**Small six-axis industrial arm: product brief**

**Who and why**
- Builders of assembly and machine-tending cells move small parts by hand between machines that stand close together. They need a table-standing six-axis arm that works there for two shifts a day.

**Volume**
- 1,000 a year.

**Performance**
- Payload 5 kg; reach 706 mm from the base's turning axis to the wrist centre.
- Load moments held at rest: 12 N m in forearm roll, 12 N m in wrist bend, 7 N m at the tool flange.
- Speeds: at least 300°/s on the three main axes, 400°/s in roll and bend, 600°/s at the flange.
- Travel: waist ±150°, roll ±170°, bend ±120°, flange ±300°.
- Repeatability ±0.03 mm.

**Size and mass**
- At most 40 kg, so that two people can place it.
- At most 240 mm across the arm.
- Parked with upper arm upright and forearm level: at most 700 mm front to back, cable fittings included.

**Must fit**
- Table: four M10 bolts on a 160 mm square.
- Tools: ISO 9409-1-31.5-4-M5.
- Our separate control cabinet: 200 V three-phase servo supply, 1,150 W of rated motor output in total, 24 V auxiliary.
- For the user's gripper: fifteen signal wires and two air lines from base to forearm, with 6 mm tube at the base.

**Use**
- Indoors, with dust and occasional oil splashes; no wash-down.
- Nothing hanging outside that can snag on a neighbouring machine.
- When power drops, the loaded arm stays where it is. When power returns, it knows its position.
- Moving cables last 20,000 hours.

**Who makes it**
- We machine, grind, cut gears, work sheet metal, weld, paint and assemble. Regular suppliers cast, forge, mould, extrude, heat-treat and make circuit boards.

The designer's answer:

**What the stretched arm asks for**

The reach sets the links. I put the shoulder 88 mm ahead of the waist axis, make the upper arm 310 mm, and set the wrist centre 305 mm ahead of the elbow and 40 mm above it. Stretched, that is 88 + 310 + √(305² + 40²) = 706 mm. The flange stands 86 mm beyond the wrist centre.

The worst static case is the arm held out level. I budget 36 kg in all, of which upper arm, elbow, forearm and wrist take 9, 5, 3.5 and 1 kg with their drives. At the shoulder the payload gives 5 × 9.81 × 0.704 = 34.5 N m and the links about 52 N m, so 86.5 N m. The elbow carries about 30 N m, and the wrist bend 4.6 N m.

**Where the motors and the cables go**

The 240 mm width decides the shoulder. A 400 W motor is 121 mm long. Set in line outside the reducer, whose face is 68 mm from the arm's middle, it would end at 189 mm; with 105 mm on the other side that makes 294 mm. Turned inward, it would fill the shoulder axis, which I want for cables. So the shoulder and elbow motors lie across the upper arm, between its two cheeks, and drive by belts on one side. The harness runs up the other. Over the covers the arm is 210 mm wide.

The cables could hang outside in loops, but those would snag. I take one harness through the waist, shoulder, elbow and roll axes and hold it on both sides of each, with free lengths of 440, 310, 295 and 370 mm to take the twist.

A motor on the waist axis would close that path, so it stands 50.25 mm off centre and drives a hollow reducer through spur gears. A belt with the 24-tooth, 5 mm pitch pulley that the same motor has at the shoulder would need 46 teeth on the other, so radii of 19.1 + 36.6 = 55.7 mm, more than the distance between centres. The motor can't move out: its corners already reach 84 mm in a room of 86 mm radius.

At the wrist, a 78 mm motor behind a 23.5 mm reducer set won't fit in the 86 mm from bend axis to flange. Both last motors therefore lie across the forearm. One belt in each prong of the fork drives bend and flange, the latter through a bevel pair on the bend axis. The belt halves the speed and the bevels double it again, which keeps the pinion small. The price is that the flange motor must also turn when the wrist bends.

**Torque, axis by axis**

I use strain wave reducers throughout, for their low backlash and short length. For continuous torque I count three quarters of motor torque times ratio.

- Waist: 400 W, ratio 95.65, 90 N m continuous and 216 peak. The stretched arm has about 6.1 kg m², so peak torque gives 35 rad/s² and full speed in 0.19 s.
- Shoulder: 400 W, ratio 106.67, 100 N m continuous and 178 peak, against 86.5.
- Elbow: 200 W, ratio 88.89, 42.6 N m against 30.
- Roll and bend: 50 W each, ratio 80, 9.6 N m.
- Flange: 50 W, ratio 50, 6 N m.

The motors sum to 1,150 W. At full axis speeds they turn at 5,900 to 6,250 rpm, under their 6,500.

Crossed roller bearings in the three large reducers carry the tilting loads. At shoulder and elbow a 50 × 65 mm ball bearing supports the other cheek, on a hollow housing that lets the harness through. The hardest-worked screws are the six M4 on a 17 mm circle that carry the bend torque: 23 / 0.0085 / 6 = 451 N each, against about 600 N of friction at 4 kN preload.

**Links and smaller pieces**

Base, turret, upper arm, elbow and forearm are hollow shapes with bosses inside. Milling them from solid would waste most of the metal, and pressure die casting can't take the sand core that such a hollow needs. At 1,000 a year I choose gravity die casting in A356 round one sand core, heat-treated to T6. That asks for draft, generally about 1.5°, and 1.5 to 2 mm of stock on most machined faces. Their reducer and bearing seats are H7. Seats that face one way are finished in one set-up wherever the cutter reaches, so reducer and bearings line up.

The domed covers are cast in the same alloy; flat covers and connector plates are laser-cut steel. The wrist housing is small and full of crossing bores, so I mill it from 6061-T6. Input housings and caps are turned from the same alloy. The waist gears are 42CrMo4 from tempered bar, hobbed last, so no quench distorts the teeth.

Motors, reducers, belts, bevel gears, bearings, seals and fittings are bought, and so are all pulleys but the driven one of the roll axis. The air hose inside is 4 mm with a 2.5 mm bore. A 6 mm hose would need some 500 mm free to bear the roll twist, and I have 370.

Each motor has a brake and an absolute encoder. One lithium cell keeps the encoders' turn counters alive, and a second lead takes the new cell before the old one is unplugged. A 12 mm steel pin stops the waist at 170.7°, and cast dogs stop shoulder and elbow 1° beyond their ranges, all on urethane pads. Whether pin and dogs hold in a full-speed crash has still to be worked out.

**Putting it together and taking it apart**

The waist reducer goes into the turret, and the pair onto the base. Gear, bearing holder and motor follow from below. The shoulder reducer goes into the turret. The upper arm is then lowered 2.5 mm to one side and drawn onto the reducer's ring, which a register in the cheek centres. Input unit and support housing close the joint; the elbow housing, pushed in from the rear with its reducer, repeats this. Four M6 screws on the elbow's front hold roll unit, forearm and wrist, so these come off together once the roll motor is out with its belt and the harness is unplugged and drawn out. Every belt is tensioned by sliding its motor plate 3 mm in slots.

**Check against the brief**

- Payload and reach: 706 mm met; 5 kg on torque rests on budgeted masses, 91 N m against 100 at the shoulder, so the links must be weighed. Held out level for long, the shoulder's 86.5 N m, or 91 with the load's centre 99 mm beyond the flange, exceeds its reducer's 82 N m rating, though not its 113 N m limit for mean torque. Such duty costs reducer life; how much must be worked out from the buyer's two-shift cycle, which isn't in yet, and may call for a larger reducer.
- Moments at rest: met on the brakes, 0.32 × 80 = 25.6 N m in roll and bend and 16 N m at the flange. The 12 N m in bend is over that reducer's 10 N m rating, but well under its 30 N m peak. Under servo control the motors give only 9.6 N m in roll and bend and 6 N m at the flange without end, so a 5 kg load should stay within about 99 mm of the flange.
- Speeds: met, 350°/s or more on the main axes, 450 in roll and bend, 720 at the flange.
- Travel: met, ±170°, ±190°, ±135° and ±360°. With the forearm rolled, the controller must keep the elbow between −59° and 184°, or castings meet.
- Repeatability: to be tested. The waist gears' 0.08 mm of backlash alone lets the flange move 0.08 / 33 / 50 × 792 = 0.04 mm. That is ±0.02 of the ±0.03 allowed; if the other axes use up the rest, the gears need less backlash.
- Mass: 36 kg budgeted against 40; to be weighed.
- Size: met, 210 mm across and 479 + 150 = 629 mm parked.
- Table and supply: met, with four 12 mm holes on a 160 mm square, 200 V motors of 1,150 W in all and 24 V brakes.
- Tool flange: met, with holes, 20 H7 recess and 40 mm boss, so tools can centre in the recess or on the boss. The boss is 6.7 mm high. A flange 6 mm shorter would leave it 0.7 mm, hardly any guidance for a tool made to centre on it. The price is that a 5 kg load may stand out 99 mm from the flange, not 105.
- User lines: fifteen wires and two air lines fitted, with unions for 6 mm tube at the base, met. The narrow hose passes an estimated 90 l/min per line at 0.5 MPa, under half of what 6 mm hose would. Large grippers will feel that.
- Power loss: met as long as the belts hold. The shoulder brake holds 1.3 × 106.67 = 139 N m against 86.5, the elbow's 62 against 30. Battery-fed encoders keep the position; the cell's life is yet to be calculated. Both brakes act through belts, so a broken belt would let the arm drop. Other belt-driven arms share this risk and work behind a guard. Here it stays open until the buyer agrees to one; otherwise both reducer inputs need brakes. The manual must demand that guard, which the builder of the cell puts up. It must have both belts inspected every 1,000 hours and changed every 8,000, which at two shifts a day is every quarter and every two years, and have the arm propped before a belt is loosened.
- Cable life: to be tested. In roll the harness twists by up to 190° each way over a free length of 370 mm. The elbow twists it as far over 295 mm, where the 4 mm hose, scaled from the 6 mm one, needs 333. So it must be laid untwisted at 60°, mid-travel, for 130° each way.
- Dust and oil: to be tested. Joints have lip seals or sealed bearings and every cover a gasket or sealant. Metal to metal, the elbow cover and connector plate would let oil creep in between their screws, so each sits on a 1 mm rubber gasket, squeezed to 0.8 mm. Some of the small plates on the connector plate have only 2 mm beside their windows, too little for a cut gasket. They are all bedded in liquid gasket, and afresh whenever they have been off.
- Nothing outside to snag: met between base and forearm. From there the gripper's lines hang outside; they need a guide, which isn't in the model yet.

A waist crash at full speed puts about 130 J into pin and pads, so they are changed afterwards.

design.py (build123d, millimetres) builds the pieces and their assembly, and ends with product, the parts list, where each made piece names the folder of its shop programs. Its other words: bodies: what moves as one, the first standing still; joins: how the copies of a body hold; joints: a tree, each at 0 in the pose drawn; couples: gears, screws, belts and cables; order: each copy with the way it comes from, and how far; show: about six seconds of the product at work; stands: false if it is held, hung or bolted down; mounted: what a wall, door or bench holds; yearly: how many are made in a year; spec: the ratings, loads, sizes and flows of such a product; drives: what moves each axis; tools: tool points with their payload; unit: two parts of one bought reducer or screw; harnesses: wires and cables with their ends, holds and runs, cut to length; tolerances: datums, sizes and fits that matter, by piece. Part 1 of 5:

FILE: design.py
"""Six-axis industrial arm, 5 kg payload, 706 mm reach, in its zero pose. The arm reaches toward -x; in the upper arm the belts lie at +y, the harness at -y."""

import functools
import math
from typing import NamedTuple

from build123d import *


UP, DOWN, REAR, FRONT, RIGHT, LEFT = (0, 0, 1), (0, 0, -1), (1, 0, 0), (-1, 0, 0), (0, 1, 0), (0, -1, 0)
PITCH = {3: 0.5, 4: 0.7, 5: 0.8, 6: 1, 8: 1.25, 10: 1, 16: 1}
PLUGS = {5: (8, 2.3, 3.5), 6: (10, 2.5, 5), 10: (14, 3, 6)}  # sealing plugs, by thread: collar, its height, length of the thread


class Holes(NamedTuple):
    """Drilled holes that start at points on a face whose normal is out. kind: "plain", "blind", "reamed", "tapped" (blind) or "tapped through"."""
    points: list
    out: tuple
    d: float
    depth: float
    kind: str = "plain"


class Bore(NamedTuple):
    """A stepped, flat-bottomed bore: steps are (diameter, depth), lead is the chamfer at its mouth."""
    points: list
    out: tuple
    steps: list
    lead: float = 0


class Recess(NamedTuple):
    """A flat-bottomed ring groove in a face."""
    points: list
    out: tuple
    inner: float
    outer: float
    depth: float


def ring(pcd, count, start=0, centre=(0, 0)):
    turns = [math.radians(start + 360 * k / count) for k in range(count)]
    return [(centre[0] + pcd / 2 * math.cos(a), centre[1] + pcd / 2 * math.sin(a)) for a in turns]


def on_x(x, points):
    return [(x, y, z) for y, z in points]


def on_y(y, points):
    return [(x, y, z) for x, z in points]


def on_z(z, points):
    return [(x, y, z) for x, y in points]


def paired(points):
    """The points and their mirror images about the first axis."""
    return [*points, *[(p[0], -p[1], *p[2:]) for p in points[::-1] if p[1]]]


def polar(r, angle, centre=(0, 0)):
    return ring(2 * r, 1, angle, centre)[0]


def plug_seats(ports, depth):
    """The spot faces on which the collars of sealing plugs bear."""
    return Bore(ports.points, ports.out, [(PLUGS[ports.d][0] + 1, depth)])


class Dog(NamedTuple):
    """An end stop on the upper arm: the middle of its pad's face (x, z), the angle at which that looks, and the y at which it ends."""
    at: tuple
    angle: float
    y: float


def dog(joint, turn, at, angle, y):
    """The dog that meets a block when this has turned about the joint; at, angle: the block's flank and the way into it."""
    return Dog(polar(math.hypot(*at), math.degrees(math.atan2(at[1], at[0])) + turn, joint), angle + turn, y)


CENTRE = [(0, 0)]

# ---------------------------------------------------------------- axes
SHOULDER_AHEAD, SHOULDER_HEIGHT, UPPER_ARM, ELBOW_RISE, FOREARM, WRIST = 88, 330, 310, 40, 305, 86
J2 = Vector(-SHOULDER_AHEAD, 0, SHOULDER_HEIGHT)
J3 = J2 + (0, 0, UPPER_ARM)
J5 = J3 + (-FOREARM, 0, ELBOW_RISE)
SHOULDER, ELBOW, J4_AXIS = (J2.X, J2.Z), (0, UPPER_ARM), (0, ELBOW_RISE)
RANGES = {1: (-170, 170), 2: (-150, 65), 3: (-70, 190), 4: (-190, 190), 5: (-135, 135), 6: (-360, 360)}
OVERRUN = 1  # degrees from the ends of the J2 and J3 ranges to their stops
STOP_PAD_T, J1_PAD, ARM_PAD = 3, 12, 10  # square urethane pads
DRAFT, STOCK = 1.5, 2  # of the castings: degrees, and machining stock
EDGE_BREAK = 0.3  # chamfer on the cut edges of the castings that a hand meets; cut, but not drawn
SHIM = 0.3  # nominal; chosen at assembly to take up the end play of a bearing or to set a mesh
DIAPHRAGM_ROOM = 1  # under the hat flexsplines of J1 to J3, which warp there as they run
GASKET, GASKET_SET = 1, 0.8  # as cut, and under its cover

# ---------------------------------------------------------------- base (origin: J1 on the mounting face)
FOOT, FOOT_T, FOOT_R, FOOT_PARTING = 194, 12, 20, 6
DATUM_AT, DATUM_W = 100, 52  # two reference faces
RELIEF = [(-60, -3), (60, -3), (48, 4.5), (-48, 4.5)]  # the foot stands on its four corners
DRUM_R, DRUM_TOP, DRUM_DRAFT, BASE_NECK_R, BASE_TOP = 96, 179, 1.7, 83, 197
BOX_REAR, BOX_HALF = 106, 66
BASE_ROOM_R, BASE_CEILING = 86, 172
BASE_WINDOW = (51, 19, 167)  # half width, bottom, top
GEAR_CASE_R, GEAR_CASE_Z, J1_DECK, J1_SPLINE_Z = 63, 154, 175, 185
ANCHORS = paired([(80, 80), (-80, 80)])
ANCHOR_HOLES = Holes(on_z(FOOT_T, ANCHORS), UP, 12, FOOT_T)
ANCHOR_SEATS = Bore(on_z(FOOT_T + 1, ANCHORS), UP, [(20, 2.6)])
FOOT_DOWELS = Holes(on_z(FOOT_T, paired([(-88, 60), (-66, 88)])), UP, 6, FOOT_T)
FOOT_JIG_HOLES = Holes(on_z(FOOT_T, paired([(61, 86)])), UP, 12, FOOT_T)
STOP_PAD_TAPS = Holes(on_z(DRUM_TOP + 1.5, paired([(95, 25), (95, 36), (95, 47)])), UP, 5, 7, "tapped")
J1_LUG, J1_LUG_DRAFT, J1_PAD_AT = (78, 99, -6, 6, 3), 2, (90, 191)  # the J1 stop, and its pads (x, z)
J1_RECESS_Z, J1_NECK_BORE = 189, 76
J1_RECESS = Bore([(0, 0, BASE_TOP)], UP, [(146, BASE_TOP - J1_RECESS_Z)], 0.5)
J1_SEAT = Bore([(0, 0, J1_RECESS_Z)], UP, [(110, J1_RECESS_Z - J1_SPLINE_Z), (J1_NECK_BORE, J1_RECESS_Z - J1_DECK)], 0.5)
GEAR_CASE_FACE = Bore([(0, 0, GEAR_CASE_Z - STOCK)], DOWN, [(168, STOCK)])
GEAR_CASE = Bore([(0, 0, GEAR_CASE_Z)], DOWN, [(112, 4), (111, J1_DECK - GEAR_CASE_Z)])
J1_SPLINE_HOLES = Holes(on_z(J1_SPLINE_Z, ring(100, 16, 11.25)), UP, 5.5, J1_SPLINE_Z - J1_DECK)
HOLDER_SCREWS = ring(126, 4, 45)
HOLDER_TAPS = Holes(on_z(GEAR_CASE_Z, HOLDER_SCREWS), DOWN, 4, 8, "tapped")
BOTTOM_SEAT_Z, BOTTOM_SCREWS = 5.5, ring(181, 6, 30)
BOTTOM_SEAT = Bore([(0, 0, 0)], DOWN, [(190, BOTTOM_SEAT_Z)])
BOTTOM_TAPS = Holes(on_z(BOTTOM_SEAT_Z, BOTTOM_SCREWS), DOWN, 4, 10, "tapped")
PANEL_SCREWS = [(y, z) for y in (-55.5, 0, 55.5) for z in (11, 92, 173) if y or z != 92]
BOX_FACE = BOX_REAR - GASKET_SET  # under the connector plate's gasket
PANEL_TAPS = Holes(on_x(BOX_FACE, PANEL_SCREWS), REAR, 4, 7, "tapped")
J1_MODULE, J1_PINION_TEETH, J1_GEAR_TEETH, J1_THINNING = 1.5, 23, 44, 0.04  # the backlash of 0.08 lasts until the centres close by 0.11
J1_MOTOR = (-J1_MODULE * (J1_PINION_TEETH + J1_GEAR_TEETH) / 2, 0)

# ---------------------------------------------------------------- turret (origin as the base)
SKIRT_R, SKIRT_Z, J1_FLANGE_Z, TURRET_FLOOR = 94, 199, 227, 244
DOME = [(0, SKIRT_Z - STOCK), (SKIRT_R, SKIRT_Z - STOCK), (SKIRT_R - 0.5, 217, 1), (60, 259, 120), (20, 291), (0, 291)]
DOME_ROOM = [(0, TURRET_FLOOR), (35, TURRET_FLOOR, 3), (37, 235, 3), (58, 235, 3), (58, 250, 3), (20, 283), (0, 283)]
SKIRT_GROOVE = [(78, 190), (88, 190), (88, 214, 3), (78, 226, 3)]
NECK_LEFT, NECK_RIGHT = -47, 52
NECK_MID = (NECK_LEFT + NECK_RIGHT) / 2
NECK = [(77, 215), (77, 254), (0, 306), (-20, 308, 24), (-29, 345), (-120, 300), (-114, 280, 30), (-82, 238, 25), (-86, 215)]
NECK_ROOM = [(66, 240), (66, 247), (-5, 297), (-28, 301, 22), (-40, 345), (-112, 300), (-108, 283, 30), (-76, 240)]
HEAD_R, HEAD_LEFT, HEAD_RIGHT = 62, -56, 65.5
HATCH_SLOPE = 34
HATCH = Plane(Pos(38, NECK_MID, 277.5) * Rot(Y=HATCH_SLOPE))
HATCH_OUTLINE = paired([(-44, 48.5, 5), (31, 48.5, 8), (46, 33, 8)])
HATCH_WINDOW = paired([(-34, 38, 8), (24, 38, 8), (35, 26, 8)])
HATCH_SCREWS = paired([(-38, 42), (-1, 43.3), (40.6, 25)])
HATCH_TAPS = Holes([tuple(HATCH.from_local_coords(p)) for p in HATCH_SCREWS], tuple(HATCH.z_dir), 4, 7, "tapped")
DOG_R, DOG_SPAN, DOG_TOP = 102, 38, 212
DOG_TAPS = Holes(on_z(DOG_TOP, paired(ring(195, 1, 146))), UP, 4, DOG_TOP - SKIRT_Z, "tapped through")
ORIGIN_AT = (90, 0)  # a stepped pin through the turret into the base sets J1 to zero
ORIGIN_HOLE = Holes([(*ORIGIN_AT, SKIRT_Z)], DOWN, 6, 30)
ORIGIN_SOCKET = Holes([(*ORIGIN_AT, BASE_TOP)], UP, 4, 6, "blind")
J1_PIN_BOSS, J1_PIN_BOSS_TOP, J1_PIN_DEPTH = (-100, -74, -10.5, 10.5, 8), 225, 23
J1_PIN_SEAT = Bore([(-91, 0, SKIRT_Z)], DOWN, [(12, J1_PIN_DEPTH)], 0.5)  # its pin meets the base's pads at 170.7 degrees
J2_STOP_REAR, J2_STOP_FRONT, J2_STOP_Y = -47, -61.5, -67  # the block's flanks point at J2
J2_STOP = [polar(r, angle, SHOULDER) for r, angle in ((75, J2_STOP_FRONT), (112, J2_STOP_FRONT), (112, J2_STOP_REAR), (75, J2_STOP_REAR))]
J2_STOP_RIB, J2_STOP_RIB_Y = [*(polar(4, J2_STOP_REAR - 90, at) for at in J2_STOP[:1:-1]), *J2_STOP[2:]], -70.5  # along the block's rear flank
J2_MARK = (-99, -88, 253, 266, 1)  # the block on the neck's front from which J2 is read
ORIGIN_PIN = 42, -45  # radius and angle at which a pin through the left cheek sets J2 or J3 to zero
J2_ORIGIN_SOCKET = Holes(on_y(HEAD_LEFT, [polar(*ORIGIN_PIN, SHOULDER)]), LEFT, 4, 5, "reamed")
J1_PILOT_Z = 221
J1_FLANGE_ROOM = Bore([(0, 0, SKIRT_Z)], DOWN, [(146, J1_PILOT_Z - SKIRT_Z)], 0.5)
J1_FLANGE_SEAT = Bore([(0, 0, J1_PILOT_Z)], DOWN, [(142, J1_FLANGE_Z - J1_PILOT_Z), (58, 13 + SHIM), (52, 14), (40, 21), (32, TURRET_FLOOR - J1_PILOT_Z)], 0.5)
J1_RELIEF = Recess([(0, 0, J1_FLANGE_Z)], DOWN, 76, 111, DIAPHRAGM_ROOM)
J1_FLANGE_TAPS = Holes(on_z(J1_FLANGE_Z, ring(132, 12)), DOWN, 5, 11.5, "tapped")
SPLINE_FACE, REGISTER = 68, 2  # where the circular splines of J2 and J3 meet the upper arm, and how deep it centres them
J2_FLANGE_Y, J3_FLANGE_Y = 34, 41
J2_SEAT = Bore(on_y(HEAD_RIGHT, [SHOULDER]), RIGHT, [(d, HEAD_RIGHT - J2_FLANGE_Y + below) for d, below in ((110, 0), (28, 7 + SHIM), (22, 8))], 0.5)
J2_RELIEF = Recess(on_y(J2_FLANGE_Y, [SHOULDER]), RIGHT, 58, 86, DIAPHRAGM_ROOM)
J2_FLANGE_TAPS = Holes(on_y(J2_FLANGE_Y, ring(102, 30, 0, SHOULDER)), RIGHT, 4, 8.5, "tapped")
SUPPORT_STEPS = [(65, 7), (58, 12)]  # seat of a 6810 bearing
J2_SUPPORT_SEAT = Bore(on_y(HEAD_LEFT, [SHOULDER]), LEFT, SUPPORT_STEPS, 0.5)
BRACKET_SCREWS = paired([(31, 6)])
TURRET_BRACKET_TAPS = Holes(on_z(TURRET_FLOOR, BRACKET_SCREWS), UP, 4, 7, "tapped")
TURRET_BOSSES = paired([(22, 28)])  # under the hatch
TURRET_EARTH_TAP = Holes(on_z(TURRET_FLOOR, TURRET_BOSSES[:1]), UP, 4, 8.5, "tapped")
J1_VENT = Holes(on_z(TURRET_FLOOR, TURRET_BOSSES[1:]), UP, 5, TURRET_FLOOR - J1_FLANGE_Z, "tapped through")
INLET_PCD = 38  # grease goes into J2 and J3 through the hollow support housings, and out in front of the oil seals
J2_INLET = Holes(on_y(J2_FLANGE_Y - 12, ring(INLET_PCD, 1, 45, SHOULDER)), LEFT, 6, 12, "tapped through")
J2_VENT = Holes([(J2.X - HEAD_R - 0.2, 53, J2.Z)], FRONT, 5, 7.5, "tapped through")
J2_INLET_SEAT, J2_VENT_SEAT = plug_seats(J2_INLET, 1), plug_seats(J2_VENT, 2.3)

# ---------------------------------------------------------------- upper arm (origin: J2)
ARM_OUTLINE = [(0, 0, 64), (122, 28, -60), (-338, 205, 400), (0, UPPER_ARM, 57), (-88.5, 248, -50), (-231.5, 112, -190)]  # circles that the outline wraps
ARM_HALF, LEFT_INNER, LEFT_WEB, RIGHT_INNER, RIGHT_WEB, ARM_WALL = 84, -59, -64.5, 69.5, 74, 5
MOTOR_BOX = [(-18, 65.3, 6), (0, 65, 100), (44, 65.7, 6), (70, 122), (70, 199), (48, 203), (0, 204), (-22, 203.6, 6), (-36.5, 156, 20), (-36.5, 88.5, 10)]
MOTOR_ROOM = [(-16, 69.5, 3), (41.5, 69.5, 3), (57, 104, 5), (57, 196, 5), (45, 199, 5), (-19.5, 199, 3), (-31.5, 157, 5), (-31.5, 90, 5)]
ARM_COVER_SCREWS = [(0, -58.5, 270), (53.5, 25, 0), (54.5, 122, 0), (54.5, 232, 0), (51.5, 310, 0), (0, 361.5, 90), (-51.5, 310, 180), (-33, 232, 180), (-35.5, 132, 180), (-53.5, 25, 180)]  # x, z, way out of the recess
ARM_COVER_POINTS = [p[:2] for p in ARM_COVER_SCREWS]
LUG_T = 14.5  # the holes in the lugs take bolt-on dogs, which narrow the J2 and J3 ranges; none is fitted
J2_LUGS = [[(-54, 25), (-76, 32, 2), (-69, 50, 60), (-56, 64, 1), (-46, 55)], [(58, 10), (81, 11, 2), (76, 37, 60), (58, 62)]]
J3_LUGS = [[(-52, 313), (-72, 304, 7), (-68, 285, 60), (-59, 269, 6), (-40, 267)], [(-10, 365), (-40, 371, 9), (-53, 359, 60), (-63, 343, 7), (-48, 329)]]
J2_LUG_HOLES = [Holes(on_y(-ARM_HALF, [(-57.5, 49.5), (68, 33)]), LEFT, 6.8, 25), Holes(on_y(-ARM_HALF, [(-66.5, 36.5), (73.5, 18.5)]), LEFT, 5, LUG_T)]
J3_LUG_HOLES = [Holes(on_y(ARM_HALF, points), RIGHT, d, LUG_T - 1.5, "blind") for d, points in ((6.8, [(-61, 288), (-46, 355.5)]), (5, [(-64.5, 301), (-55, 276), (-55, 345), (-35.5, 364)]))]
DOG_LENGTH, DOG_INNER_R = 16, 54  # a dog is cast behind each lug, and carries a pad
J2_DOGS = [dog(CENTRE[0], turn, polar(78.5, flank), flank + side, -59) for turn, flank, side in ((RANGES[2][0] - OVERRUN, J2_STOP_FRONT, 90), (RANGES[2][1] + OVERRUN, J2_STOP_REAR, -90))]
J3_DOGS = [dog(ELBOW, -turn, flank, side, 60.3) for turn, flank, side in ((RANGES[3][1] + OVERRUN, (50, 35), 180), (RANGES[3][0] - OVERRUN, (31.3, 52), 0))]
ARM_COVER_TAPS = [Holes(on_y(side[1] * ARM_HALF, ARM_COVER_POINTS), side, 4, 8.5, "tapped") for side in (RIGHT, LEFT)]
INPUT_FACES = [Bore(on_y(RIGHT_WEB + 1.5, [at]), RIGHT, [(d, 1.5)]) for at, d in ((CENTRE[0], 88), (ELBOW, 73))]
INPUT_SEATS = [Bore(on_y(RIGHT_WEB, [at]), RIGHT, [(d, RIGHT_WEB - SPLINE_FACE)], 0.5) for at, d in ((CENTRE[0], 64), (ELBOW, 52))]
SPLINE_REGISTERS = [Bore(on_y(SPLINE_FACE - REGISTER, [at]), LEFT, [(d, REGISTER)]) for at, d in ((CENTRE[0], 85), (ELBOW, 70))]  # H7, for the circular splines' ground outsides
SPLINE_PAD = 15  # by which a register's cast pad is wider at its foot
SPLINE_HOLES = Holes(on_y(RIGHT_WEB, ring(77, 16) + ring(62, 12, 0, ELBOW)), RIGHT, 4.5, RIGHT_WEB - SPLINE_FACE)
SUPPORT_FACES = Bore(on_y(LEFT_WEB - 1.5, [*CENTRE, ELBOW]), LEFT, [(78, 1.5)])
SUPPORT_BORES = Bore(on_y(LEFT_WEB, [*CENTRE, ELBOW]), LEFT, [(56, 6.5)], 0.5)
ARM_ORIGIN_HOLES = Holes(on_y(LEFT_WEB - 1.5, [polar(*ORIGIN_PIN, at) for at in (CENTRE[0], ELBOW)]), LEFT, 4, 8, "reamed")
SUPPORT_SCREWS = ring(67, 6)
SUPPORT_TAPS = Holes(on_y(LEFT_WEB, [(x, z + up) for up in (0, UPPER_ARM) for x, z in SUPPORT_SCREWS]), LEFT, 4, 6, "tapped through")
ARM_MOTOR_X, PLATE_EAR = 12, 37
CABLE_BAR_X, CABLE_BAR_Y, CABLE_BAR_ENDS = 22, -74, (58, 212)
CABLE_BAR_TAPS = Holes([(CABLE_BAR_X, CABLE_BAR_Y, z) for z in CABLE_BAR_ENDS], LEFT, 4, 8, "tapped")
ARM_EARTH_TAP = Holes([(-10, -70, 214)], LEFT, 4, 8.5, "tapped")
ARM_DRAIN_AT, ARM_DRAIN_PAD = (48.5, 214), 17
ARM_DRAIN = Holes(on_y(RIGHT_INNER, [ARM_DRAIN_AT]), LEFT, 10, 7, "tapped through")
ARM_COVER_H, ARM_COVER_SIDE, ARM_COVER_BEVEL, ARM_COVER_SEAT, COVER_WALL = 20, 13, 21, 8, 3
ARM_COVER_WALL = 3.5
ARM_COVER_HOLES = [Holes(on_z(0, ARM_COVER_POINTS), DOWN, 4.5, ARM_COVER_SEAT)]

# ---------------------------------------------------------------- elbow housing (origin: J3)
ELBOW_FRONT, ELBOW_REAR, ELBOW_HALF, ELBOW_TOP, ELBOW_BOTTOM = -55.5, 52, 55, 95, -55
ELBOW_SIDE = [(-59, 0), (-57.5, -56, 42), (53.5, -56), (55.5, 0), (53.5, 83), (38, ELBOW_TOP, 25), (-57, ELBOW_TOP)]
ELBOW_ROOM_SIDE = [(-45, -25, 10), (-22, -50, 25), (70, -50), (70, 76), (48, 76, 5), (36, 85, 5), (5, 85, 5), (0, 90, 5), (-45, 90, 5)]
ELBOW_ROOM = [(-46, -33, 4), (-31, -50, 4), (33, -50, 4), (33, 54, 3), (48, 56, 3), (48, 63, 3), (35, 66, 4), (26, 90, 4), (-26, 90, 4), (-35, 66, 4), (-46, 63, 4)]
ELBOW_DRUM_R, ELBOW_FLANGE_HALF = 52, 55.8
TOP_BOSSES = paired([(18, 44), (-37, 44)])
TOP_TAPS = Holes(on_z(ELBOW_TOP + 2, TOP_BOSSES), UP, 8, 16, "tapped")
LAMP_AT, LAMP_FLOOR = (30, -15), 89
LAMP_RECESS = Bore(on_z(ELBOW_TOP + 2, [LAMP_AT]), UP, [(29, ELBOW_TOP + 2 - LAMP_FLOOR)])
LAMP_TAP = Holes(on_z(LAMP_FLOOR, [LAMP_AT]), UP, 16, 9, "tapped through")
J3_INLET = Holes(on_y(J3_FLANGE_Y - 8, ring(INLET_PCD, 1, 45)), LEFT, 6, 8, "tapped through")
J3_BOSS, J3_STOP = (-14, 14, 45, 59.3, 4), (30.5, 50.5, 45, 68.5, 2)  # in plan
J3_VENT = Holes([(0, 59.3, 61.5)], RIGHT, 5, 7, "tapped")
J3_INLET_SEAT, J3_VENT_SEAT = plug_seats(J3_INLET, 2.5), plug_seats(J3_VENT, 2.3)
J3_PASSAGE = Holes([(0, 56.8, 44.3)], tuple(Vector(DOWN).rotate(Axis.X, 19)), 2.5, 18, "blind")
J3_ORIGIN_SOCKET = Holes(on_y(HEAD_LEFT, [polar(*ORIGIN_PIN)]), LEFT, 4, 5, "reamed")
J3_SEAT = Bore(on_y(HEAD_RIGHT, CENTRE), RIGHT, [(d, HEAD_RIGHT - J3_FLANGE_Y + below) for d, below in ((90, 0), (24, 6 + SHIM), (19, 6.5))], 0.5)
J3_RELIEF = Recess(on_y(J3_FLANGE_Y, CENTRE), RIGHT, 46, 71, DIAPHRAGM_ROOM)
J3_FLANGE_TAPS = Holes(on_y(J3_FLANGE_Y, ring(84, 32)), RIGHT, 3, 5.3, "tapped")
J3_SUPPORT_SEAT = Bore(on_y(HEAD_LEFT, CENTRE), LEFT, SUPPORT_STEPS, 0.5)
J4_PILOT = Bore(on_x(ELBOW_FRONT, [J4_AXIS]), FRONT, [(90, 11)], 0.5)
J4_VENT_X, J4_VENT_Z, J4_VENT_RIB = -48, -33, (-14, 7, -45, -6, 4)  # grease leaves J4 behind the gear, and runs down through the front wall
J4_VENT = Holes([(J4_VENT_X, 0, J4_VENT_Z)], DOWN, 5, 6, "tapped")
J4_VENT_SEAT, J4_VENT_PASSAGE = (ELBOW_FRONT - 6, J4_VENT_X + 5, -5.5, 5.5, 5), J4_VENT._replace(d=3, depth=28.5, kind="plain")
J4_BOLTS = [(35, 46), (-35, 46), (-29, -47), (29, -47)]  # y, z from the J4 axis; each head clears the forearm when J4 is turned
J4_UNIT_TAPS = Holes(on_x(ELBOW_FRONT, [(y, z + ELBOW_RISE) for y, z in J4_BOLTS]), FRONT, 6, 10, "tapped")
ELBOW_COVER_SCREWS = [(42, 72), (-42, 72), (-42, -43), (42, -43)]
ELBOW_FACE = ELBOW_REAR - GASKET_SET  # under the elbow cover's gasket
ELBOW_COVER_TAPS = Holes(on_x(ELBOW_FACE, ELBOW_COVER_SCREWS), REAR, 4, 8, "tapped")
ELBOW_GASKET = [(ELBOW_BOTTOM, 54, 6), (83.5, 54, 15)]  # z, y, radius
ELBOW_GASKET_WINDOW = [(-50, 33, 4), (-32, 33, 7), (-32, 50, 4), (60, 50, 4), (60, 33, 7), (79, 33, 4)]  # as wide as the cover's room, to pass over the harness
ELBOW_COVER_SIDE = [(-20, -55.4), (48, -53.5, 34), (48, 40, 62), (-20, 105)]  # from the rear face
ELBOW_COVER_ROOM = [(-20, -52.4), (45, -50.5, 31), (45, 38.7, 59), (-20, 100.8)]
ELBOW_COVER_SEAT = 4
ELBOW_COVER_HOLES = [Holes(on_x(0, ELBOW_COVER_SCREWS), FRONT, 4.5, ELBOW_COVER_SEAT)]
J4_LEDGE, J4_MOTOR_Y = -9, 8
J4_PLATE_SCREWS = [(-18, -41), (27.5, 10)]
ELBOW_BRACKET_SCREWS = [(-38, -26), (-26, -26)]
LEDGE_TAPS = Holes(on_x(J4_LEDGE, J4_PLATE_SCREWS + ELBOW_BRACKET_SCREWS), REAR, 4, 8, "tapped")
LEDGE_SEATS = [(-44.5, -4, -34, -12, 6.5), (-25, -4, -49, -12, 6.5), (14, 32.8, -5, 24, 6.5)]  # milled, for the J4 motor plate and the cable bracket
ELBOW_EARTH_TAP = Holes([(J4_LEDGE, -39.5, 55)], REAR, 4, 8.5, "tapped")

# ---------------------------------------------------------------- forearm (origin: wrist centre)
FOREARM_ROOT, FOREARM_HALF, FOREARM_TOP, PRONG_R = 232, 54, 50, 36
FOREARM_COVER_END, FOREARM_SEAT, FOREARM_LEDGE, PRONG_FLOOR, PRONG_INNER = 218, 41, 37.5, 34.5, 30
FORK_HALF, FORK_END, ROOT_WALL = 33.5, 85, 222
ROOT_SIDE = [(FOREARM_HALF - 0.4, -FOREARM_TOP, 4.5), (FOREARM_HALF + 0.4, 0), (FOREARM_HALF - 0.4, FOREARM_TOP, 4.5)]  # drafted both ways from the parting
FOREARM_TAPER = (18, 94)  # x from and to
FOREARM_COVER_SCREWS = [(213, 38, 0), (158, 46, 90), (95, 45.5, 90), (15, 32, 90), (-32, 0, 180), (15, -32, 270), (95, -45.5, 270), (158, -46, 270), (213, -38, 0)]
FOREARM_COVER_POINTS = [p[:2] for p in FOREARM_COVER_SCREWS]
FOREARM_COVER_H, FOREARM_COVER_SEAT, JACK_HOLE = 13.4, 8, (213, 31, 0)  # a screw in this hole lifts the cover off its sealant
FOREARM_COVER_HOLES = [Holes(on_z(0, FOREARM_COVER_POINTS), DOWN, 3.4, FOREARM_COVER_SEAT), Holes([(*JACK_HOLE[:2], 0)], DOWN, 3, FOREARM_COVER_SEAT, "tapped through")]
FOREARM_COVER_TAPS = [Holes(on_y(side[1] * FOREARM_SEAT, FOREARM_COVER_POINTS), side, 3, 5, "tapped") for side in (RIGHT, LEFT)]
FOREARM_WINDOW = paired([(90, 29, 5), (182, 29, 4), (182, 40, 4), (207, 40, 5)])
LEDGE_POCKET = paired([(89, 40.5, 6), (186, 40.5, 6)])
PRONG_BORES = [Bore(on_y(side[1] * PRONG_FLOOR, CENTRE), side, [(53, PRONG_FLOOR - PRONG_INNER)], 0.3) for side in (RIGHT, LEFT)]
PRONG_PCD, CAP_SQUARE = 60, 54
PRONG_SCREWS = {RIGHT: ring(PRONG_PCD, 4, 39) + ring(PRONG_PCD, 4, 51), LEFT: ring(PRONG_PCD, 4, 45)}  # those on the right carry the J5 torque
PRONG_TAPS = [Holes(on_y(side[1] * PRONG_FLOOR, screws), side, 3, PRONG_FLOOR - PRONG_INNER, "tapped through") for side, screws in PRONG_SCREWS.items()]
OUTLET_FRONT, OUTLET_HALF, OUTLET_Z = 168, 23, 61
OUTLET = [(165, 46), (210, 46), (206, 72, 20), (166, 72)]
D_SUB_SCREWS, D_SUB_CUT = 33.3, (28, 11)  # D-sub size A, IEC 60807-3
D_SUB_PINS = [(2.74 * (k / 2 - 3.5), 1.42 * (-1) ** k) for k in range(15)]
OUTLET_TAPS = Holes([(OUTLET_FRONT, y * D_SUB_SCREWS / 2, OUTLET_Z) for y in (-1, 1)], FRONT, 3, 6, "tapped")
AIR_PORTS = Holes(on_z(FOREARM_TOP + 1, paired([(191, 30)])), UP, 5, 9, "tapped through")
FOREARM_PAD_TAPS = [Holes(on_z(side[2] * (FOREARM_TOP + 1), paired([(96, 24)])), side, 4, 8, "tapped") for side in (UP, DOWN)]
J4_GREASE_WAY = (6, 29.5)  # where the inlet passes through the J4 spacer
J4_INLET = Holes([(225.5, J4_GREASE_WAY[0], FOREARM_TOP)], UP, 5, 8, "tapped")
J4_PASSAGES = [J4_INLET._replace(d=3, depth=22, kind="blind"), Holes(on_x(FOREARM_ROOT - 3, [J4_GREASE_WAY]), REAR, 2.5, 3.5, "blind")]
AIR_PORT_SEATS, J4_INLET_SEAT = plug_seats(AIR_PORTS, 1), plug_seats(J4_INLET, 1)
AIR_SEAT_Z = FOREARM_TOP + 1 - AIR_PORTS.depth
AIR_SEAT, AIR_SEAT_END = (182.5, 199.5, 33, AIR_SEAT_Z, 3.3), 22  # milled in from each side; the air elbows seal on it
ROOT_PILOT = Bore([(FOREARM_ROOT, 0, 0)], REAR, [(70, 3), (25, 4.5), (22, FOREARM_ROOT - ROOT_WALL)], 0.5)
J4_OUTPUT_SCREWS = ring(40, 12)
ROOT_HOLES = Holes(on_x(FOREARM_ROOT - 3, J4_OUTPUT_SCREWS), REAR, 3.4, 7)
ACCESS_D = 50  # for the cutter that faces the seat of the root screws, and their driver
ROOT_SEAT_X = ROOT_WALL + 1
ROOT_SEAT = Bore([(ROOT_SEAT_X - STOCK, 0, 0)], FRONT, [(47, STOCK)])
WRIST_PLATE_EAR = 35
FOREARM_EARTH_TAP = Holes([(168, FOREARM_LEDGE, 34.5)], RIGHT, 4, 6, "tapped through")
J4_ORIGIN_AT, J5_ORIGIN_AT = (48, -30), (-31, -11)  # with the covers off, pins through these set J4 and J5 to zero
J4_ORIGIN_HOLE = Holes(on_x(FOREARM_ROOT, [J4_ORIGIN_AT]), REAR, 4, FOREARM_ROOT - FOREARM_COVER_END + 1, "reamed")
J5_ORIGIN_HOLE = Holes(on_y(-FOREARM_SEAT, [J5_ORIGIN_AT]), LEFT, 3, FOREARM_SEAT - PRONG_INNER + 1, "reamed")


# ---------------------------------------------------------------- belt stages
class Stage(NamedTuple):
    pitch: float
    width: float
    belt_teeth: int
    driven: int
    driver: int

    @property
    def radii(self):
        return [n * self.pitch / (2 * math.pi) for n in (self.driven, self.driver)]

    @property
    def span(self):
        """The distance between the pulleys at which the belt is taut."""
        (r1, r2), length = self.radii, self.belt_teeth * self.pitch
        span = length / 2
        for _ in range(8):
            lean = math.asin((r1 - r2) / span)
            span = (length - r1 * (math.pi + 2 * lean) - r2 * (math.pi - 2 * lean)) / (2 * math.cos(lean))
        return span


STAGES = {2: Stage(5, 9, 70, 32, 24), 3: Stage(5, 9, 86, 30, 27), 4: Stage(3, 6, 73, 40, 25), 5: Stage(3, 6, 100, 24, 24), 6: Stage(3, 6, 133, 36, 18)}
J2_MOTOR = (ARM_MOTOR_X, math.sqrt(STAGES[2].span ** 2 - ARM_MOTOR_X ** 2))
J3_MOTOR = (ARM_MOTOR_X, UPPER_ARM - math.sqrt(STAGES[3].span ** 2 - ARM_MOTOR_X ** 2))
J4_MOTOR = (J4_MOTOR_Y, ELBOW_RISE - math.sqrt(STAGES[4].span ** 2 - J4_MOTOR_Y ** 2))
ARM_PLATE_TAPS = Holes(on_y(RIGHT_WEB, [(x + way * PLATE_EAR, z) for x, z in (J2_MOTOR, J3_MOTOR) for way in (-1, 1)]), RIGHT, 4, 11, "tapped through")
WRIST_PLATE_TAPS = [Holes(on_y(side[1] * FOREARM_LEDGE, paired([(STAGES[n].span, WRIST_PLATE_EAR)])), side, 4, 6, "tapped through") for n, side in ((5, RIGHT), (6, LEFT))]

GROOVE = {3: (0.381, 1.28, 1.0, 0.8), 5: (0.572, 2.16, 1.65, 1.2)}  # HTD 3M and 5M: pitch line over the tips, depth, half width, belt's back
PULLEY_RIM = {3: 0.9, 5: 1.2}
ARM_PULLEY_Y, WRIST_PULLEY_Y = 81, 41.5
KEYS = {12: (4, 1.8), 14: (5, 2.3)}  # DIN 6885, by shaft: width, depth in the hub
FLAT = 0.5  # depth of the flats under set screws


# ---------------------------------------------------------------- motors and reducers
class Motor(NamedTuple):
    square: float
    length: float
    flange: float
    pilot: float
    pcd: float
    shaft: float
    shaft_length: float
    rotor: tuple  # diameter, length
    brake: float  # length
    encoder: float  # length


class Hat(NamedTuple):
    """A strain wave unit with a hat-shaped flexspline and its own crossed roller bearing; z = 0 is the flexspline's flange."""
    od: float
    flange: float
    pcd: float
    holes: int
    hole: float
    body: tuple  # diameter, length of the bearing's outer ring
    spline_od: float
    spline_pcd: float
    taps: int
    tap: float
    bore: float
    length: float


MOTORS = {400: Motor(60, 121, 10, 50, 70, 14, 19, (30, 45), 26, 26), 200: Motor(60, 103, 10, 50, 70, 14, 19, (30, 27), 26, 26), 50: Motor(40, 78, 5, 30, 46, 8, 12.8, (18, 18), 20, 24)}
HATS = {1: Hat(142, 30, 132, 12, 5.5, (123, 36), 110, 100, 16, 5, 82, 42), 2: Hat(110, 9, 102, 30, 4.5, (94, 22), 85, 77, 16, 4, 64, 34), 3: Hat(90, 5.5, 84, 32, 3.4, (77.5, 17), 70, 62, 12, 4, 52, 27)}
INPUT_SHAFTS = {2: (15, 7), 3: (12, 6)}  # journal, bearing width
SEALS = {"J1 tube seal": (28, 40, 7), "J1 oil seal": (110, 120, 5), "J2 oil seal": (85, 110, 8), "J3 oil seal": (70, 90, 7), "J4 oil seal": (70, 85, 8), "J5 oil seal": (50, 60, 4), "J6 oil seal": (45, 52, 4),
         "J2 input seal": (18, 30, 4), "J3 input seal": (15, 28, 5), "J4 input seal": (28, 35, 4), "J5 input seal": (6, 10, 2), "J6 input seal": (6, 16, 7)}  # shaft, outside, width
J1_GEAR_SCREWS = ring(38, 6)
CUP_LENGTH, CUP_RING, CUP_OD = 23.5, 6, 50  # size 14 cup set
CUP_SCREWS, CUP_BOSS_SCREWS = ring(44, 6, 30), ring(17, 6, 30)
J5_CUP_Y, J6_CUP_AHEAD = 11, 60.5
CUP_SET_SCREW = {5: 15.5, 6: 25.4}
J4_FLANGE_SCREWS, J4_INPUT_SCREWS, J4_SEAT, J4_OUTPUT, J4_INPUT = ring(74, 12, 15), ring(27.5, 3), -4.5, 20, -35.5  # hollow unit 17
J4_BORE, J4_HUB, J4_BACK = 22, 33, -28.5
J4_OUTLET_Z = ELBOW_FRONT - J4_VENT_X - J4_SEAT  # a groove round the unit's pilot gathers the grease from the room behind the gear
J4_OUTLET = Holes([(0, -32, J4_OUTLET_Z + 1)], tuple(Vector(LEFT).rotate(Axis.X, -45)), 2.5, 26.5)
BEVEL_MODULE, BEVEL_TEETH, BEVEL_FACE = 0.8, (40, 20), 5
BEVEL_PINS, BEVEL_BACKS = {40: 11.8, 20: 18.3}, {40: 14.5 - SHIM, 20: 20.5 - SHIM}  # from the apex

# ---------------------------------------------------------------- turned pieces: half sections (r, z, chamfer)
J1_GEAR_Z, HOLDER_Z = 147, 138
J1_GEAR = [(15.5, 0, 0.5), (22.5, 0, 0.5), (22.5, 7), (24.25, 7), (24.25, 9), (34.5, 9), (34.5, 21), (27, 21), (27, 25, 0.5), (24, 25, 0.5), (24, 23), (15.5, 23)]
J1_GEAR_HOLES = Holes(on_z(0, J1_GEAR_SCREWS), DOWN, 3.4, 23)
J1_PINION = [(7, 0, 0.5), (12, 0, 0.5), (12, 10), (18.75, 10), (18.75, 24), (10, 24, 0.5), (10, 12.5), (7, 12.5)]
J1_TUBE = [(12.5, 0.2, 1), (22, 0.2), (22, 1.7), (15.02, 1.7), (15.02, 5.5, 0.5), (14, 5.5), (14, 104, 0.5), (12.5, 104, 0.5)]  # the motor's flange traps its collar
J1_PIN = [(0, -J1_PIN_DEPTH), (6.015, -J1_PIN_DEPTH, 0.8), (6.015, 12, 0.5), (0, 12)]  # 0.03 tight in the turret
SUPPORT = [(21, -15.5, 2), (25, -15.5, 0.5), (25, -8.2), (27, -8.2), (27, -6), (27.8, -6, 0.5), (27.8, 0), (38, 0), (38, 4, 0.5), (21, 4, 4)]  # 0.2 clear all round in the cheek, so that its bearing centres it before it is screwed down
SUPPORT_HOLES = Holes(on_z(4, SUPPORT_SCREWS), UP, 4.5, 4)
INPUT_FLANGE = 3  # of the input housings: the belts run clear over the heads of its screws
INPUT_HOUSINGS = {n: [(od / 2, width - 8), (seal / 2, width - 8), (seal / 2, -8, 0.5), (seal / 2 + 4, -8, 0.5), (seal / 2 + 4, -5.5), (HATS[n].bore / 2 - 0.01, -5.5, 0.5), (HATS[n].bore / 2 - 0.01, 0), (rim, 0), (rim, INPUT_FLANGE), (hub, INPUT_FLANGE), (hub, 6, 0.5), (od / 2 - 3, 6), (od / 2 - 3, 3), (od / 2, 3)]
                  for n, od, rim, hub, (_, seal, width) in ((2, 28, 43.5, 27, SEALS["J2 input seal"]), (3, 24, 36, 24, SEALS["J3 input seal"]))}  # the spigot ends in the cheek, short of the circular spline's teeth
J4_SPACER = [(32.6, -8), (34.99, -8, 1), (34.99, 5, 0.5), (16.1, 5), (16.1, 3), (10.75, 3, 0.3), (10.75, 1.6), (15, 1.6), (15, 0), (27, 0), (27, -0.7), (32.6, -0.7)]
J4_SPACER_HOLES = [Holes(on_z(5, J4_OUTPUT_SCREWS), UP, 3.4, 5), Holes([(-J4_GREASE_WAY[0], J4_GREASE_WAY[1], 5)], UP, 3.4, 5.7)]
ROOT_GRIP = ROOT_HOLES.points[0][0] - ROOT_SEAT_X + J4_SPACER_HOLES[0].depth  # the forearm's root and the spacer, which its screws clamp to the J4 output
J4_LINER = [(9.5, -76, 0.5), (10.5, -76), (10.5, 1.3), (10.77, 1.8), (10.77, 3), (16, 3), (16, 5.03), (9.5, 5.03, 0.5)]  # 0.04 tight in the spacer against the grease; the forearm clamps its collar square
J4_PULLEY = [(J4_HUB / 2, -4.5, 0.3), (21, -4.5), (21, -2.5), (18.72, -2.5), (18.72, 5), (J4_BORE / 2, 5), (J4_BORE / 2, 0), (J4_HUB / 2, 0)]
J4_PULLEY_HOLES = Holes(on_z(5, J4_INPUT_SCREWS), UP, 3.4, 5)
J5_SEAL_Y = 22.5  # the shoulder for the seals of the wrist's pivot
WRIST_JOURNAL_R = 44.98 / 2  # 45 g6: the standing journals slide by hand into the two 6809 bearings of the wrist housing
WRIST_JOURNAL = [(WRIST_JOURNAL_R, 14.5, 0.5), (WRIST_JOURNAL_R, 21.5 + SHIM), (24.25, 21.5 + SHIM), (24.25, 22.2), (25, 23), (25, 27), (26.48, 27, 0.5)]  # z from the wrist centre
J5_SLEEVE = [(19, 14.5), *WRIST_JOURNAL, (26.48, 32.8), (25, 32.8, 0.3), (25, 28.5), (19, 28.5)]
J5_SLEEVE_TAPS = Holes(on_z(28.5, CUP_SCREWS), UP, 3, 4.2, "tapped")
CAP_T, CAP_SUNK = 3.3, 0.8  # flange of the wrist's two caps, whose screws fill the prongs' threads; the J5 spline screws lie this deep in it
CAP_TOP = PRONG_FLOOR + CAP_T
J5_CAP = [(6.5, 35, 0.3), (18.5, 35), (18.5, 34.5), (25, 34.5), (25, 33, 0.3), (26.48, 33, 0.3), (26.48, 34.5), (34, 34.5), (34, CAP_TOP), (10, CAP_TOP), (10, 42, 0.5), (5, 42, 0.3), (5, 40), (6.5, 40)]
CAP_HOLES, J6_SUPPORT_HOLES, J5_CAP_HOLES = (Holes(on_z(CAP_TOP, points), UP, 3.4, CAP_T) for points in (*PRONG_SCREWS.values(), CUP_SCREWS))
J5_CAP_SEATS = Bore(J5_CAP_HOLES.points, UP, [(6.5, CAP_SUNK)])
J6_SUPPORT = [(9.5, 14.5, 0.3), *WRIST_JOURNAL, (26.48, 34.5), (34, 34.5), (34, CAP_TOP), (13, CAP_TOP), (13, 40, 0.5), (9.5, 40, 0.3), (9.5, 34), (8, 34), (8, 33), (6, 33), (6, 28), (8, 28), (8, 20.5, 0.3), (9.5, 20.5)]
SHAFT_R, PIVOT_R = 6.009 / 2, 3.99 / 2  # bearing seats: 6 n5 is pressed, tight enough that the rings don't creep, and 4 g6 slides into the blind 684 bearing
J5_SHAFT, J5_SHAFT_FLATS = [(0, 8.5), (PIVOT_R, 8.5, 0.3), (PIVOT_R, 12.5), (SHAFT_R, 12.5, 0.3), (SHAFT_R, 50.3, 0.3), (0, 50.3)], (J5_CUP_Y + CUP_SET_SCREW[5], 46)
CROSS_SHAFT, CROSS_SHAFT_FLATS = [(0, 6.5), (SHAFT_R, 6.5, 0.3), (SHAFT_R, 50.3, 0.3), (0, 50.3)], (46,)
J6_SHAFT, J6_SHAFT_FLATS = [(0, 12), (SHAFT_R, 12, 0.3), (SHAFT_R, 42.5, 0.3), (0, 42.5)], (J6_CUP_AHEAD - CUP_SET_SCREW[6],)
FLAT_W = 4
J6_RETAINER_RIM = 36.85  # 0.15 short of the circular spline, which keeps it in but seats on the housing alone
J6_RETAINER = [(8.25, 32.5), (18.95, 32.5, 1.8), (18.95, J6_RETAINER_RIM), (17.9, J6_RETAINER_RIM), (17.9, 36.5), (8.25, 36.5)]  # grease runs round its chamfer to the slot
KEY_SLOT = (0, 25, -2.5, 2.5)  # lets a key reach the wave generator's set screw
WRIST_FRONT, WRIST_HALF, WRIST_R, NOSE_FLANGE = 39, 29, 32, 45
J6_SLEEVE = [(25, WRIST_FRONT, 0.3), (27.48, WRIST_FRONT, 0.3), (27.48, 65.5, 0.5), (25.3, 65.5), (25.3, 66), (24, 66), (24, 63), (25, 63)]  # centres the nose on the circular spline
NOSE = [(27.5, WRIST_FRONT, 0.5), (42.3, WRIST_FRONT), (42.3, NOSE_FLANGE), (30, NOSE_FLANGE), (30, 53), (32.5, 62), (32.5, 76.5, 0.5), (26, 76.5, 0.5), (26, 72.5), (24, 72.5), (24, 71 + SHIM), (25.5, 71 + SHIM), (25.5, 66), (27.5, 66)]
NOSE_OUTLINE, NOSE_SCREWS = (-31, 31, -WRIST_R, WRIST_R, 6), paired([(24, 26.5), (-24, 26.5)])
NOSE_HOLES = Holes(on_z(WRIST_FRONT, NOSE_SCREWS), DOWN, 3.4, NOSE_FLANGE - WRIST_FRONT)
J6_HUB = [(0, 58.5), (4.48, 58.5, 0.3), (4.48, J6_CUP_AHEAD), (11.5, J6_CUP_AHEAD), (11.5, 61.5), (21.7, 61.5, 0.5), (21.7, 66), (4.48, 66), (4.48, 68, 0.3), (0, 68)]
J6_HUB_HOLES = Holes(on_z(66, CUP_BOSS_SCREWS), UP, 4.5, 5.5)
J6_NIP = 0.02  # the flange's journal is this much shorter than inner ring and shim, so the hub clamps them before it seats
J6_JOURNAL_R, J6_SHOULDER, J6_TRACK_R = 40.01 / 2, 71 + SHIM - J6_NIP, SEALS["J6 oil seal"][0] / 2  # bearing seat 40 k5

TOOL_FLANGE = [(0, 68.5), (4.5, 68.5), (4.5, 66, 0.3), (J6_JOURNAL_R, 66, 0.3), (J6_JOURNAL_R, J6_SHOULDER), (J6_TRACK_R, J6_SHOULDER, 0.8), (J6_TRACK_R, 77), (31.5, 77), (31.5, 79.3, 0.5), (20, 79.3), (20, WRIST, 0.5), (10, WRIST, 0.3), (10, 76), (0, 76)]  # holes, recess and boss of ISO 9409-1-31.5-4-M5; tools centre in the 20 H7 recess or on the 40 mm boss
TOOL_TAPS, TOOL_PIN = Holes(on_z(WRIST, ring(31.5, 4, 45)), UP, 5, 8, "tapped"), Holes(on_z(WRIST, ring(31.5, 1, 90)), UP, 5, 7, "reamed")
TOOL_FLANGE_TAPS = Holes(on_z(66, CUP_BOSS_SCREWS), DOWN, 4, 6.6, "tapped")
J6_ORIGIN_HOLE, J6_ORIGIN_SOCKET = Holes([(0, -29, 79.3)], UP, 3, 3, "reamed"), Holes([(0, -29, 76.5)], UP, 3, 3, "blind")  # a pin sets J6 to zero

# ---------------------------------------------------------------- milled pieces
HOLDER_T, HOLDER_D, HOLDER_SPIGOT, HOLDER_PAD = GEAR_CASE_Z - HOLDER_Z, 138, 111.98, (-80, 0, -30, 30, 8)
HOLDER_TOP = HOLDER_T + 3
HOLDER_SEAT = 58.02  # 58 G6: the holder slides over the outer ring of the gear's 6809 bearing by hand, so no force passes through the balls
HOLDER_ABOVE = [Bore([(0, 0, HOLDER_TOP)], UP, [(72, 1.5)]), Bore([(0, 0, HOLDER_TOP - 1.5)], UP, [(HOLDER_SEAT, 8.5), (52, 12.5), (30, 17.5)], 0.5), Bore([(*J1_MOTOR, HOLDER_TOP)], UP, [(39, HOLDER_TOP)])]
BASE_BRACKET_Y = -33
J1_MOTOR_TAPS, BASE_BRACKET_TAPS = Holes(on_z(0, ring(70, 4, 45, J1_MOTOR)), DOWN, 4, 11.5, "tapped"), Holes(on_z(0, [(-6, BASE_BRACKET_Y), (6, BASE_BRACKET_Y)]), DOWN, 4, 7.5, "tapped")
EARTH_TAP = Holes([(48, -30, 0)], DOWN, 4, 8.5, "tapped")
J1_GREASE_PORTS = Holes(on_z(0, paired([(20, 42)])), DOWN, 6, HOLDER_TOP, "tapped through")
HOLDER_BELOW = [Bore([(*J1_MOTOR, 0)], DOWN, [(50, 3.5)], 0.5), Bore([(0, 0, 0)], DOWN, [(44.5, 1.7)]), Bore(on_z(0, HOLDER_SCREWS), DOWN, [(8, 12)]), Holes(on_z(0, HOLDER_SCREWS), DOWN, 4.5, HOLDER_T), J1_MOTOR_TAPS, BASE_BRACKET_TAPS, EARTH_TAP]
J4_PLATE, J4_PLATE_T, J4_COLLAR, J4_SPIGOT = (-53.5, 53.5, -54, 55, 9), 7.5, (96, 15.5), (89.96, -10.5)
J4_HOUSING_TAPS = Holes(on_z(J4_SEAT, J4_FLANGE_SCREWS), UP, 3, 6, "tapped through")
J4_ORIGIN_SOCKET = Holes([(-J4_ORIGIN_AT[0], J4_ORIGIN_AT[1], J4_PLATE_T)], UP, 4, 5, "reamed")
J4_HOUSING_WAY = Holes([(0, -J4_SPIGOT[0] / 2, J4_SEAT + J4_OUTLET_Z)], LEFT, 3, 13.5)  # from the reducer's outlet to the vent
J4_HOUSING_CUTS = [Bore([(0, 0, J4_COLLAR[1])], UP, [(85, 20), (64, 26)], 0.5), Holes(on_z(J4_PLATE_T, J4_BOLTS), UP, 6.6, J4_PLATE_T), J4_HOUSING_TAPS, J4_ORIGIN_SOCKET]
WRIST_OUTLINE = paired([(-WRIST_FRONT, WRIST_R), (WRIST_R, WRIST_R, WRIST_R)])
WRIST_WAIST, WRIST_WAIST_DEPTH = (-27, -11), 1.5  # sunk between the front flange and the pad of the grease plugs
J5_OUTPUT_TAPS = Holes(on_y(J5_CUP_Y, CUP_BOSS_SCREWS), RIGHT, 4, 7, "tapped through")
J6_SPLINE_TAPS, NOSE_TAPS = Holes(on_x(2 - WRIST_FRONT, CUP_SCREWS), FRONT, 3, 5, "tapped"), Holes(on_x(-WRIST_FRONT, NOSE_SCREWS), FRONT, 3, 7, "tapped")
WRIST_CHAMBERS = [(-5, -2), (-3, 10), (-33, 10)]  # bevel gears, J5 reducer, J6 reducer
WRIST_PORTS = Holes(on_z(WRIST_R, WRIST_CHAMBERS), UP, 5, 8, "tapped")
WRIST_VENTS = Holes(on_z(-WRIST_R, WRIST_CHAMBERS), DOWN, 5, 8, "tapped")
WRIST_PASSAGES = [holes._replace(d=4, depth=17, kind="blind") for holes in (WRIST_PORTS, WRIST_VENTS)]
WRIST_VENT_SEATS = plug_seats(WRIST_VENTS, 2.3)
J5_ORIGIN_SOCKET = Holes(on_y(-WRIST_HALF, [J5_ORIGIN_AT]), LEFT, 3, 3, "reamed")
PIVOT_STEPS = [(60, WRIST_HALF - J5_SEAL_Y), (58, 14.5), (52, 15.5)]
WRIST_CUTS = [Bore([(0, WRIST_HALF, 0)], RIGHT, [*PIVOT_STEPS, (39, 18), (9, 20.5 + SHIM), (7, 21)], 0.5), Bore([(0, -WRIST_HALF, 0)], LEFT, [*PIVOT_STEPS, (36, 33)], 0.5),
              Bore([(-WRIST_FRONT, 0, 0)], FRONT, [(CUP_OD, 2), (38, 6.5), (19, 18.5), (18, 28.5)], 0.3), J5_OUTPUT_TAPS, J6_SPLINE_TAPS, NOSE_TAPS, WRIST_PORTS, WRIST_VENTS, *WRIST_PASSAGES, WRIST_VENT_SEATS, J5_ORIGIN_SOCKET]

# ---------------------------------------------------------------- sheet pieces; on the connector plate (y, z)
SHEET, PANEL_T, ARM_PLATE_T, WRIST_PLATE_T, TENSION = 2, 3, 5, 4, 3
PANEL = (-60, 60, 5, DRUM_TOP - 1, 5)
GLAND_PLATE_AT, GLAND_PLATE_D, GLANDS = (16, 64), 84, [(-1.5, 66), (33.5, 66)]
GLAND_PLATE_SCREWS = ring(74, 4, 60, GLAND_PLATE_AT)
LARGE_BLANK, LARGE_BLANK_SCREWS = (-21, 53, 107, 140, 2), [(y, z) for y in (-16, 48) for z in (111.5, 135.5)]
SMALL_BLANK, SMALL_BLANK_SCREWS = (-47, -23, 82, 140, 2), [(-35, 87), (-35, 135)]
RELEASE_WINDOW = (-45, -25, 91.5, 130.5, 3)  # the brake release plugs are drawn out through it
PANEL_STUD, GLAND_STUD, EARTH_STUD, EARTH_NUT = (-13, 44), (20, 35), 15, 4.6  # earth studs, clinched in flush: places, length, height of the first nut
EARTH_LAND, GLAND_LAND = 14, 34  # left bare of paint on the inside, round each stud and each gland
SOCKET_PLATE, SOCKET_PLATE_SCREWS, SOCKET_AT = (-30, 12, 140.5, 168.5, 1.5), [(-26, 144.3), (8, 164.7)], (-9, 154.5)
JACK_POST_ROOM = 4.5  # notches in the connector plate for the tips of the jack posts, under the socket plate
AIR_INLETS, PURGE_PORT = [(22, 156), (41.5, 156)], (-41, 155)
BRACKETS = {"base": (21, 62), "turret": (21, 20), "elbow": (11, 58)}  # from the screws to the leg, height of the leg
BOARD, BOARD_AT, BOARD_POSTS, POST_H = (40, 56, 1.6), (38, -30), paired([(16, 24), (-16, 24)]), 10
HOSE_D = 4  # its bore of 2.5 is that of the M5 outlets; a 6 mm hose would need 500 mm free to bear the twist of J4
BUSH = [(4.5, -1.5), (13, -1.5), (13, 0), (11, 0), (11, 4.5), (12.2, 4.5), (11, 6), (4.5, 6)]
TIE_MOUNT, TIE_MOUNT_H, RELEASE_MOUNT, SPARE_MOUNT = 10, 3.5, (-35, 111), (33, 132)  # they bring the shorting plug and the spare battery lead out with the blanking plates
BATTERY_AT, BATTERY_STUD, BATTERY_WINDOW = (15, 118), (15, 132), (-11.5, 43.5, 109, 138, 3)  # the cell comes out with the large blanking plate


# ================================================================ sketches and features
SIDE, ACROSS, PLAN = Plane.XZ, Plane.YZ, Plane.XY  # sketch coordinates (x, z), (y, z), (x, y)
CUT, KEEP = Mode.SUBTRACT, Mode.INTERSECT


def shape(corners):
    """A polygon; a corner (u, v, r) is rounded."""
    points, runs = [Vector(*c[:2]) for c in corners], []
    for k, (corner, p) in enumerate(zip(corners, points)):
        a, b = (points[k - 1] - p).normalized(), (points[(k + 1) % len(points)] - p).normalized()
        if len(corner) < 3:
            runs.append([p])
            continue
        r, half = corner[2], math.acos(a.dot(b)) / 2
        runs.append([p + a * (r / math.tan(half)), p + (a + b).normalized() * (r / math.sin(half) - r), p + b * (r / math.tan(half))])
    return closed(runs)


def wrapped(circles, inset=0):
    """The outline that runs anticlockwise round circles (u, v, r); a negative r is a hollow."""
    circles, normals, runs = [(Vector(u, v), r - inset) for u, v, r in circles], [], []
    for (p, r), (q, s) in zip(circles, circles[1:] + circles[:1]):
        normals.append(math.atan2((q - p).Y, (q - p).X) - math.acos((r - s) / (q - p).length))
    for k, (p, r) in enumerate(circles):
        sweep = (normals[k] - normals[k - 1]) % math.copysign(2 * math.pi, r)
        runs.append([p + Vector(math.cos(a), math.sin(a)) * r for a in (normals[k - 1] + sweep * f for f in (0, 0.5, 1))])
    return closed(runs)


def closed(runs):
    """A face from single points and three-point arcs, joined by lines."""
    edges = []
    for run, following in zip(runs, runs[1:] + runs[:1]):
        if len(run) == 3:
            edges.append(Edge.make_three_point_arc(*run))
        if (run[-1] - following[0]).length > 1e-6:
            edges.append(Edge.make_line(run[-1], following[0]))
    face = Face(Wire(edges))
    return face if face.normal_at().Z > 0 else closed([run[::-1] for run in runs[::-1]])


def disc(d, centre=(0, 0)):
    return Face(Wire.make_circle(d / 2, Plane((*centre, 0))))


def oblong(u0, u1, v0, v1, r=0):
    return shape([(u, v, r) if r else (u, v) for u, v in ((u0, v0), (u1, v0), (u1, v1), (u0, v1))])


def slot(at, width, length, angle=0):
    """A round-ended slot that runs from a point."""
    far = (at[0] + length * math.cos(math.radians(angle)), at[1] + length * math.sin(math.radians(angle)))
    return wrapped([(*at, width / 2), (*far, width / 2)])


def laid(face, plane, at):
    """A sketch in one of the three main planes, at a coordinate of the third axis."""
    return plane.offset(-at if plane == SIDE else at) * face


def prism(face, plane, start, end, draft=0, edge=0):
    """A sketch extruded from start to end, narrowing by the draft, with the far edge rounded."""
    near = laid(face, plane, start)
    way = laid(face, plane, end).center() - near.center()
    if not draft:
        solid = Solid.extrude(near, way)
    elif near.normal_at().dot(way) > 0:
        solid = Solid.extrude_taper(face, (0, 0, way.length), draft).moved(Location(plane.offset(-start if plane == SIDE else start)))
    else:
        solid = Solid.extrude_taper(face, (0, 0, way.length), draft).mirror(Plane.XY).moved(Location(plane.offset(-start if plane == SIDE else start)))
    return solid.fillet(edge, solid.faces().sort_by(Axis((0, 0, 0), way))[-1].edges()) if edge else solid


def pad(face, plane, start, end, draft=0, edge=0, mode=Mode.ADD):
    add(prism(face, plane, start, end, draft, edge), mode=mode)


def pocket(face, plane, start, end, draft=0, edge=0):
    pad(face, plane, start, end, draft, edge, CUT)


def spun(corners):
    """A half section (r, z) revolved about z."""
    return Solid.revolve(Plane.XZ * shape(corners), 360, Axis.Z)


def chamfered(profile):
    """A turned half section; a corner (r, z, c) is chamfered."""
    points, out = [Vector(*p[:2]) for p in profile], []
    for k, (corner, p) in enumerate(zip(profile, points)):
        ends = [p + (q - p).normalized() * corner[2] for q in (points[k - 1], points[(k + 1) % len(points)])] if len(corner) > 2 else [p]
        out += [(round(q.X, 4), round(q.Y, 4)) for q in ends]
    return out


def turned(profile, mode=Mode.ADD):
    add(spun(chamfered(profile)), mode=mode)


def seat(at, out, x=None):
    """The place of a piece whose z points along out."""
    return Location(Plane(at, x_dir=x or (REAR if abs(out[0]) < 0.1 else RIGHT), z_dir=out))


def drill_depth(holes):
    return holes.depth + 1.6 * PITCH[holes.d]
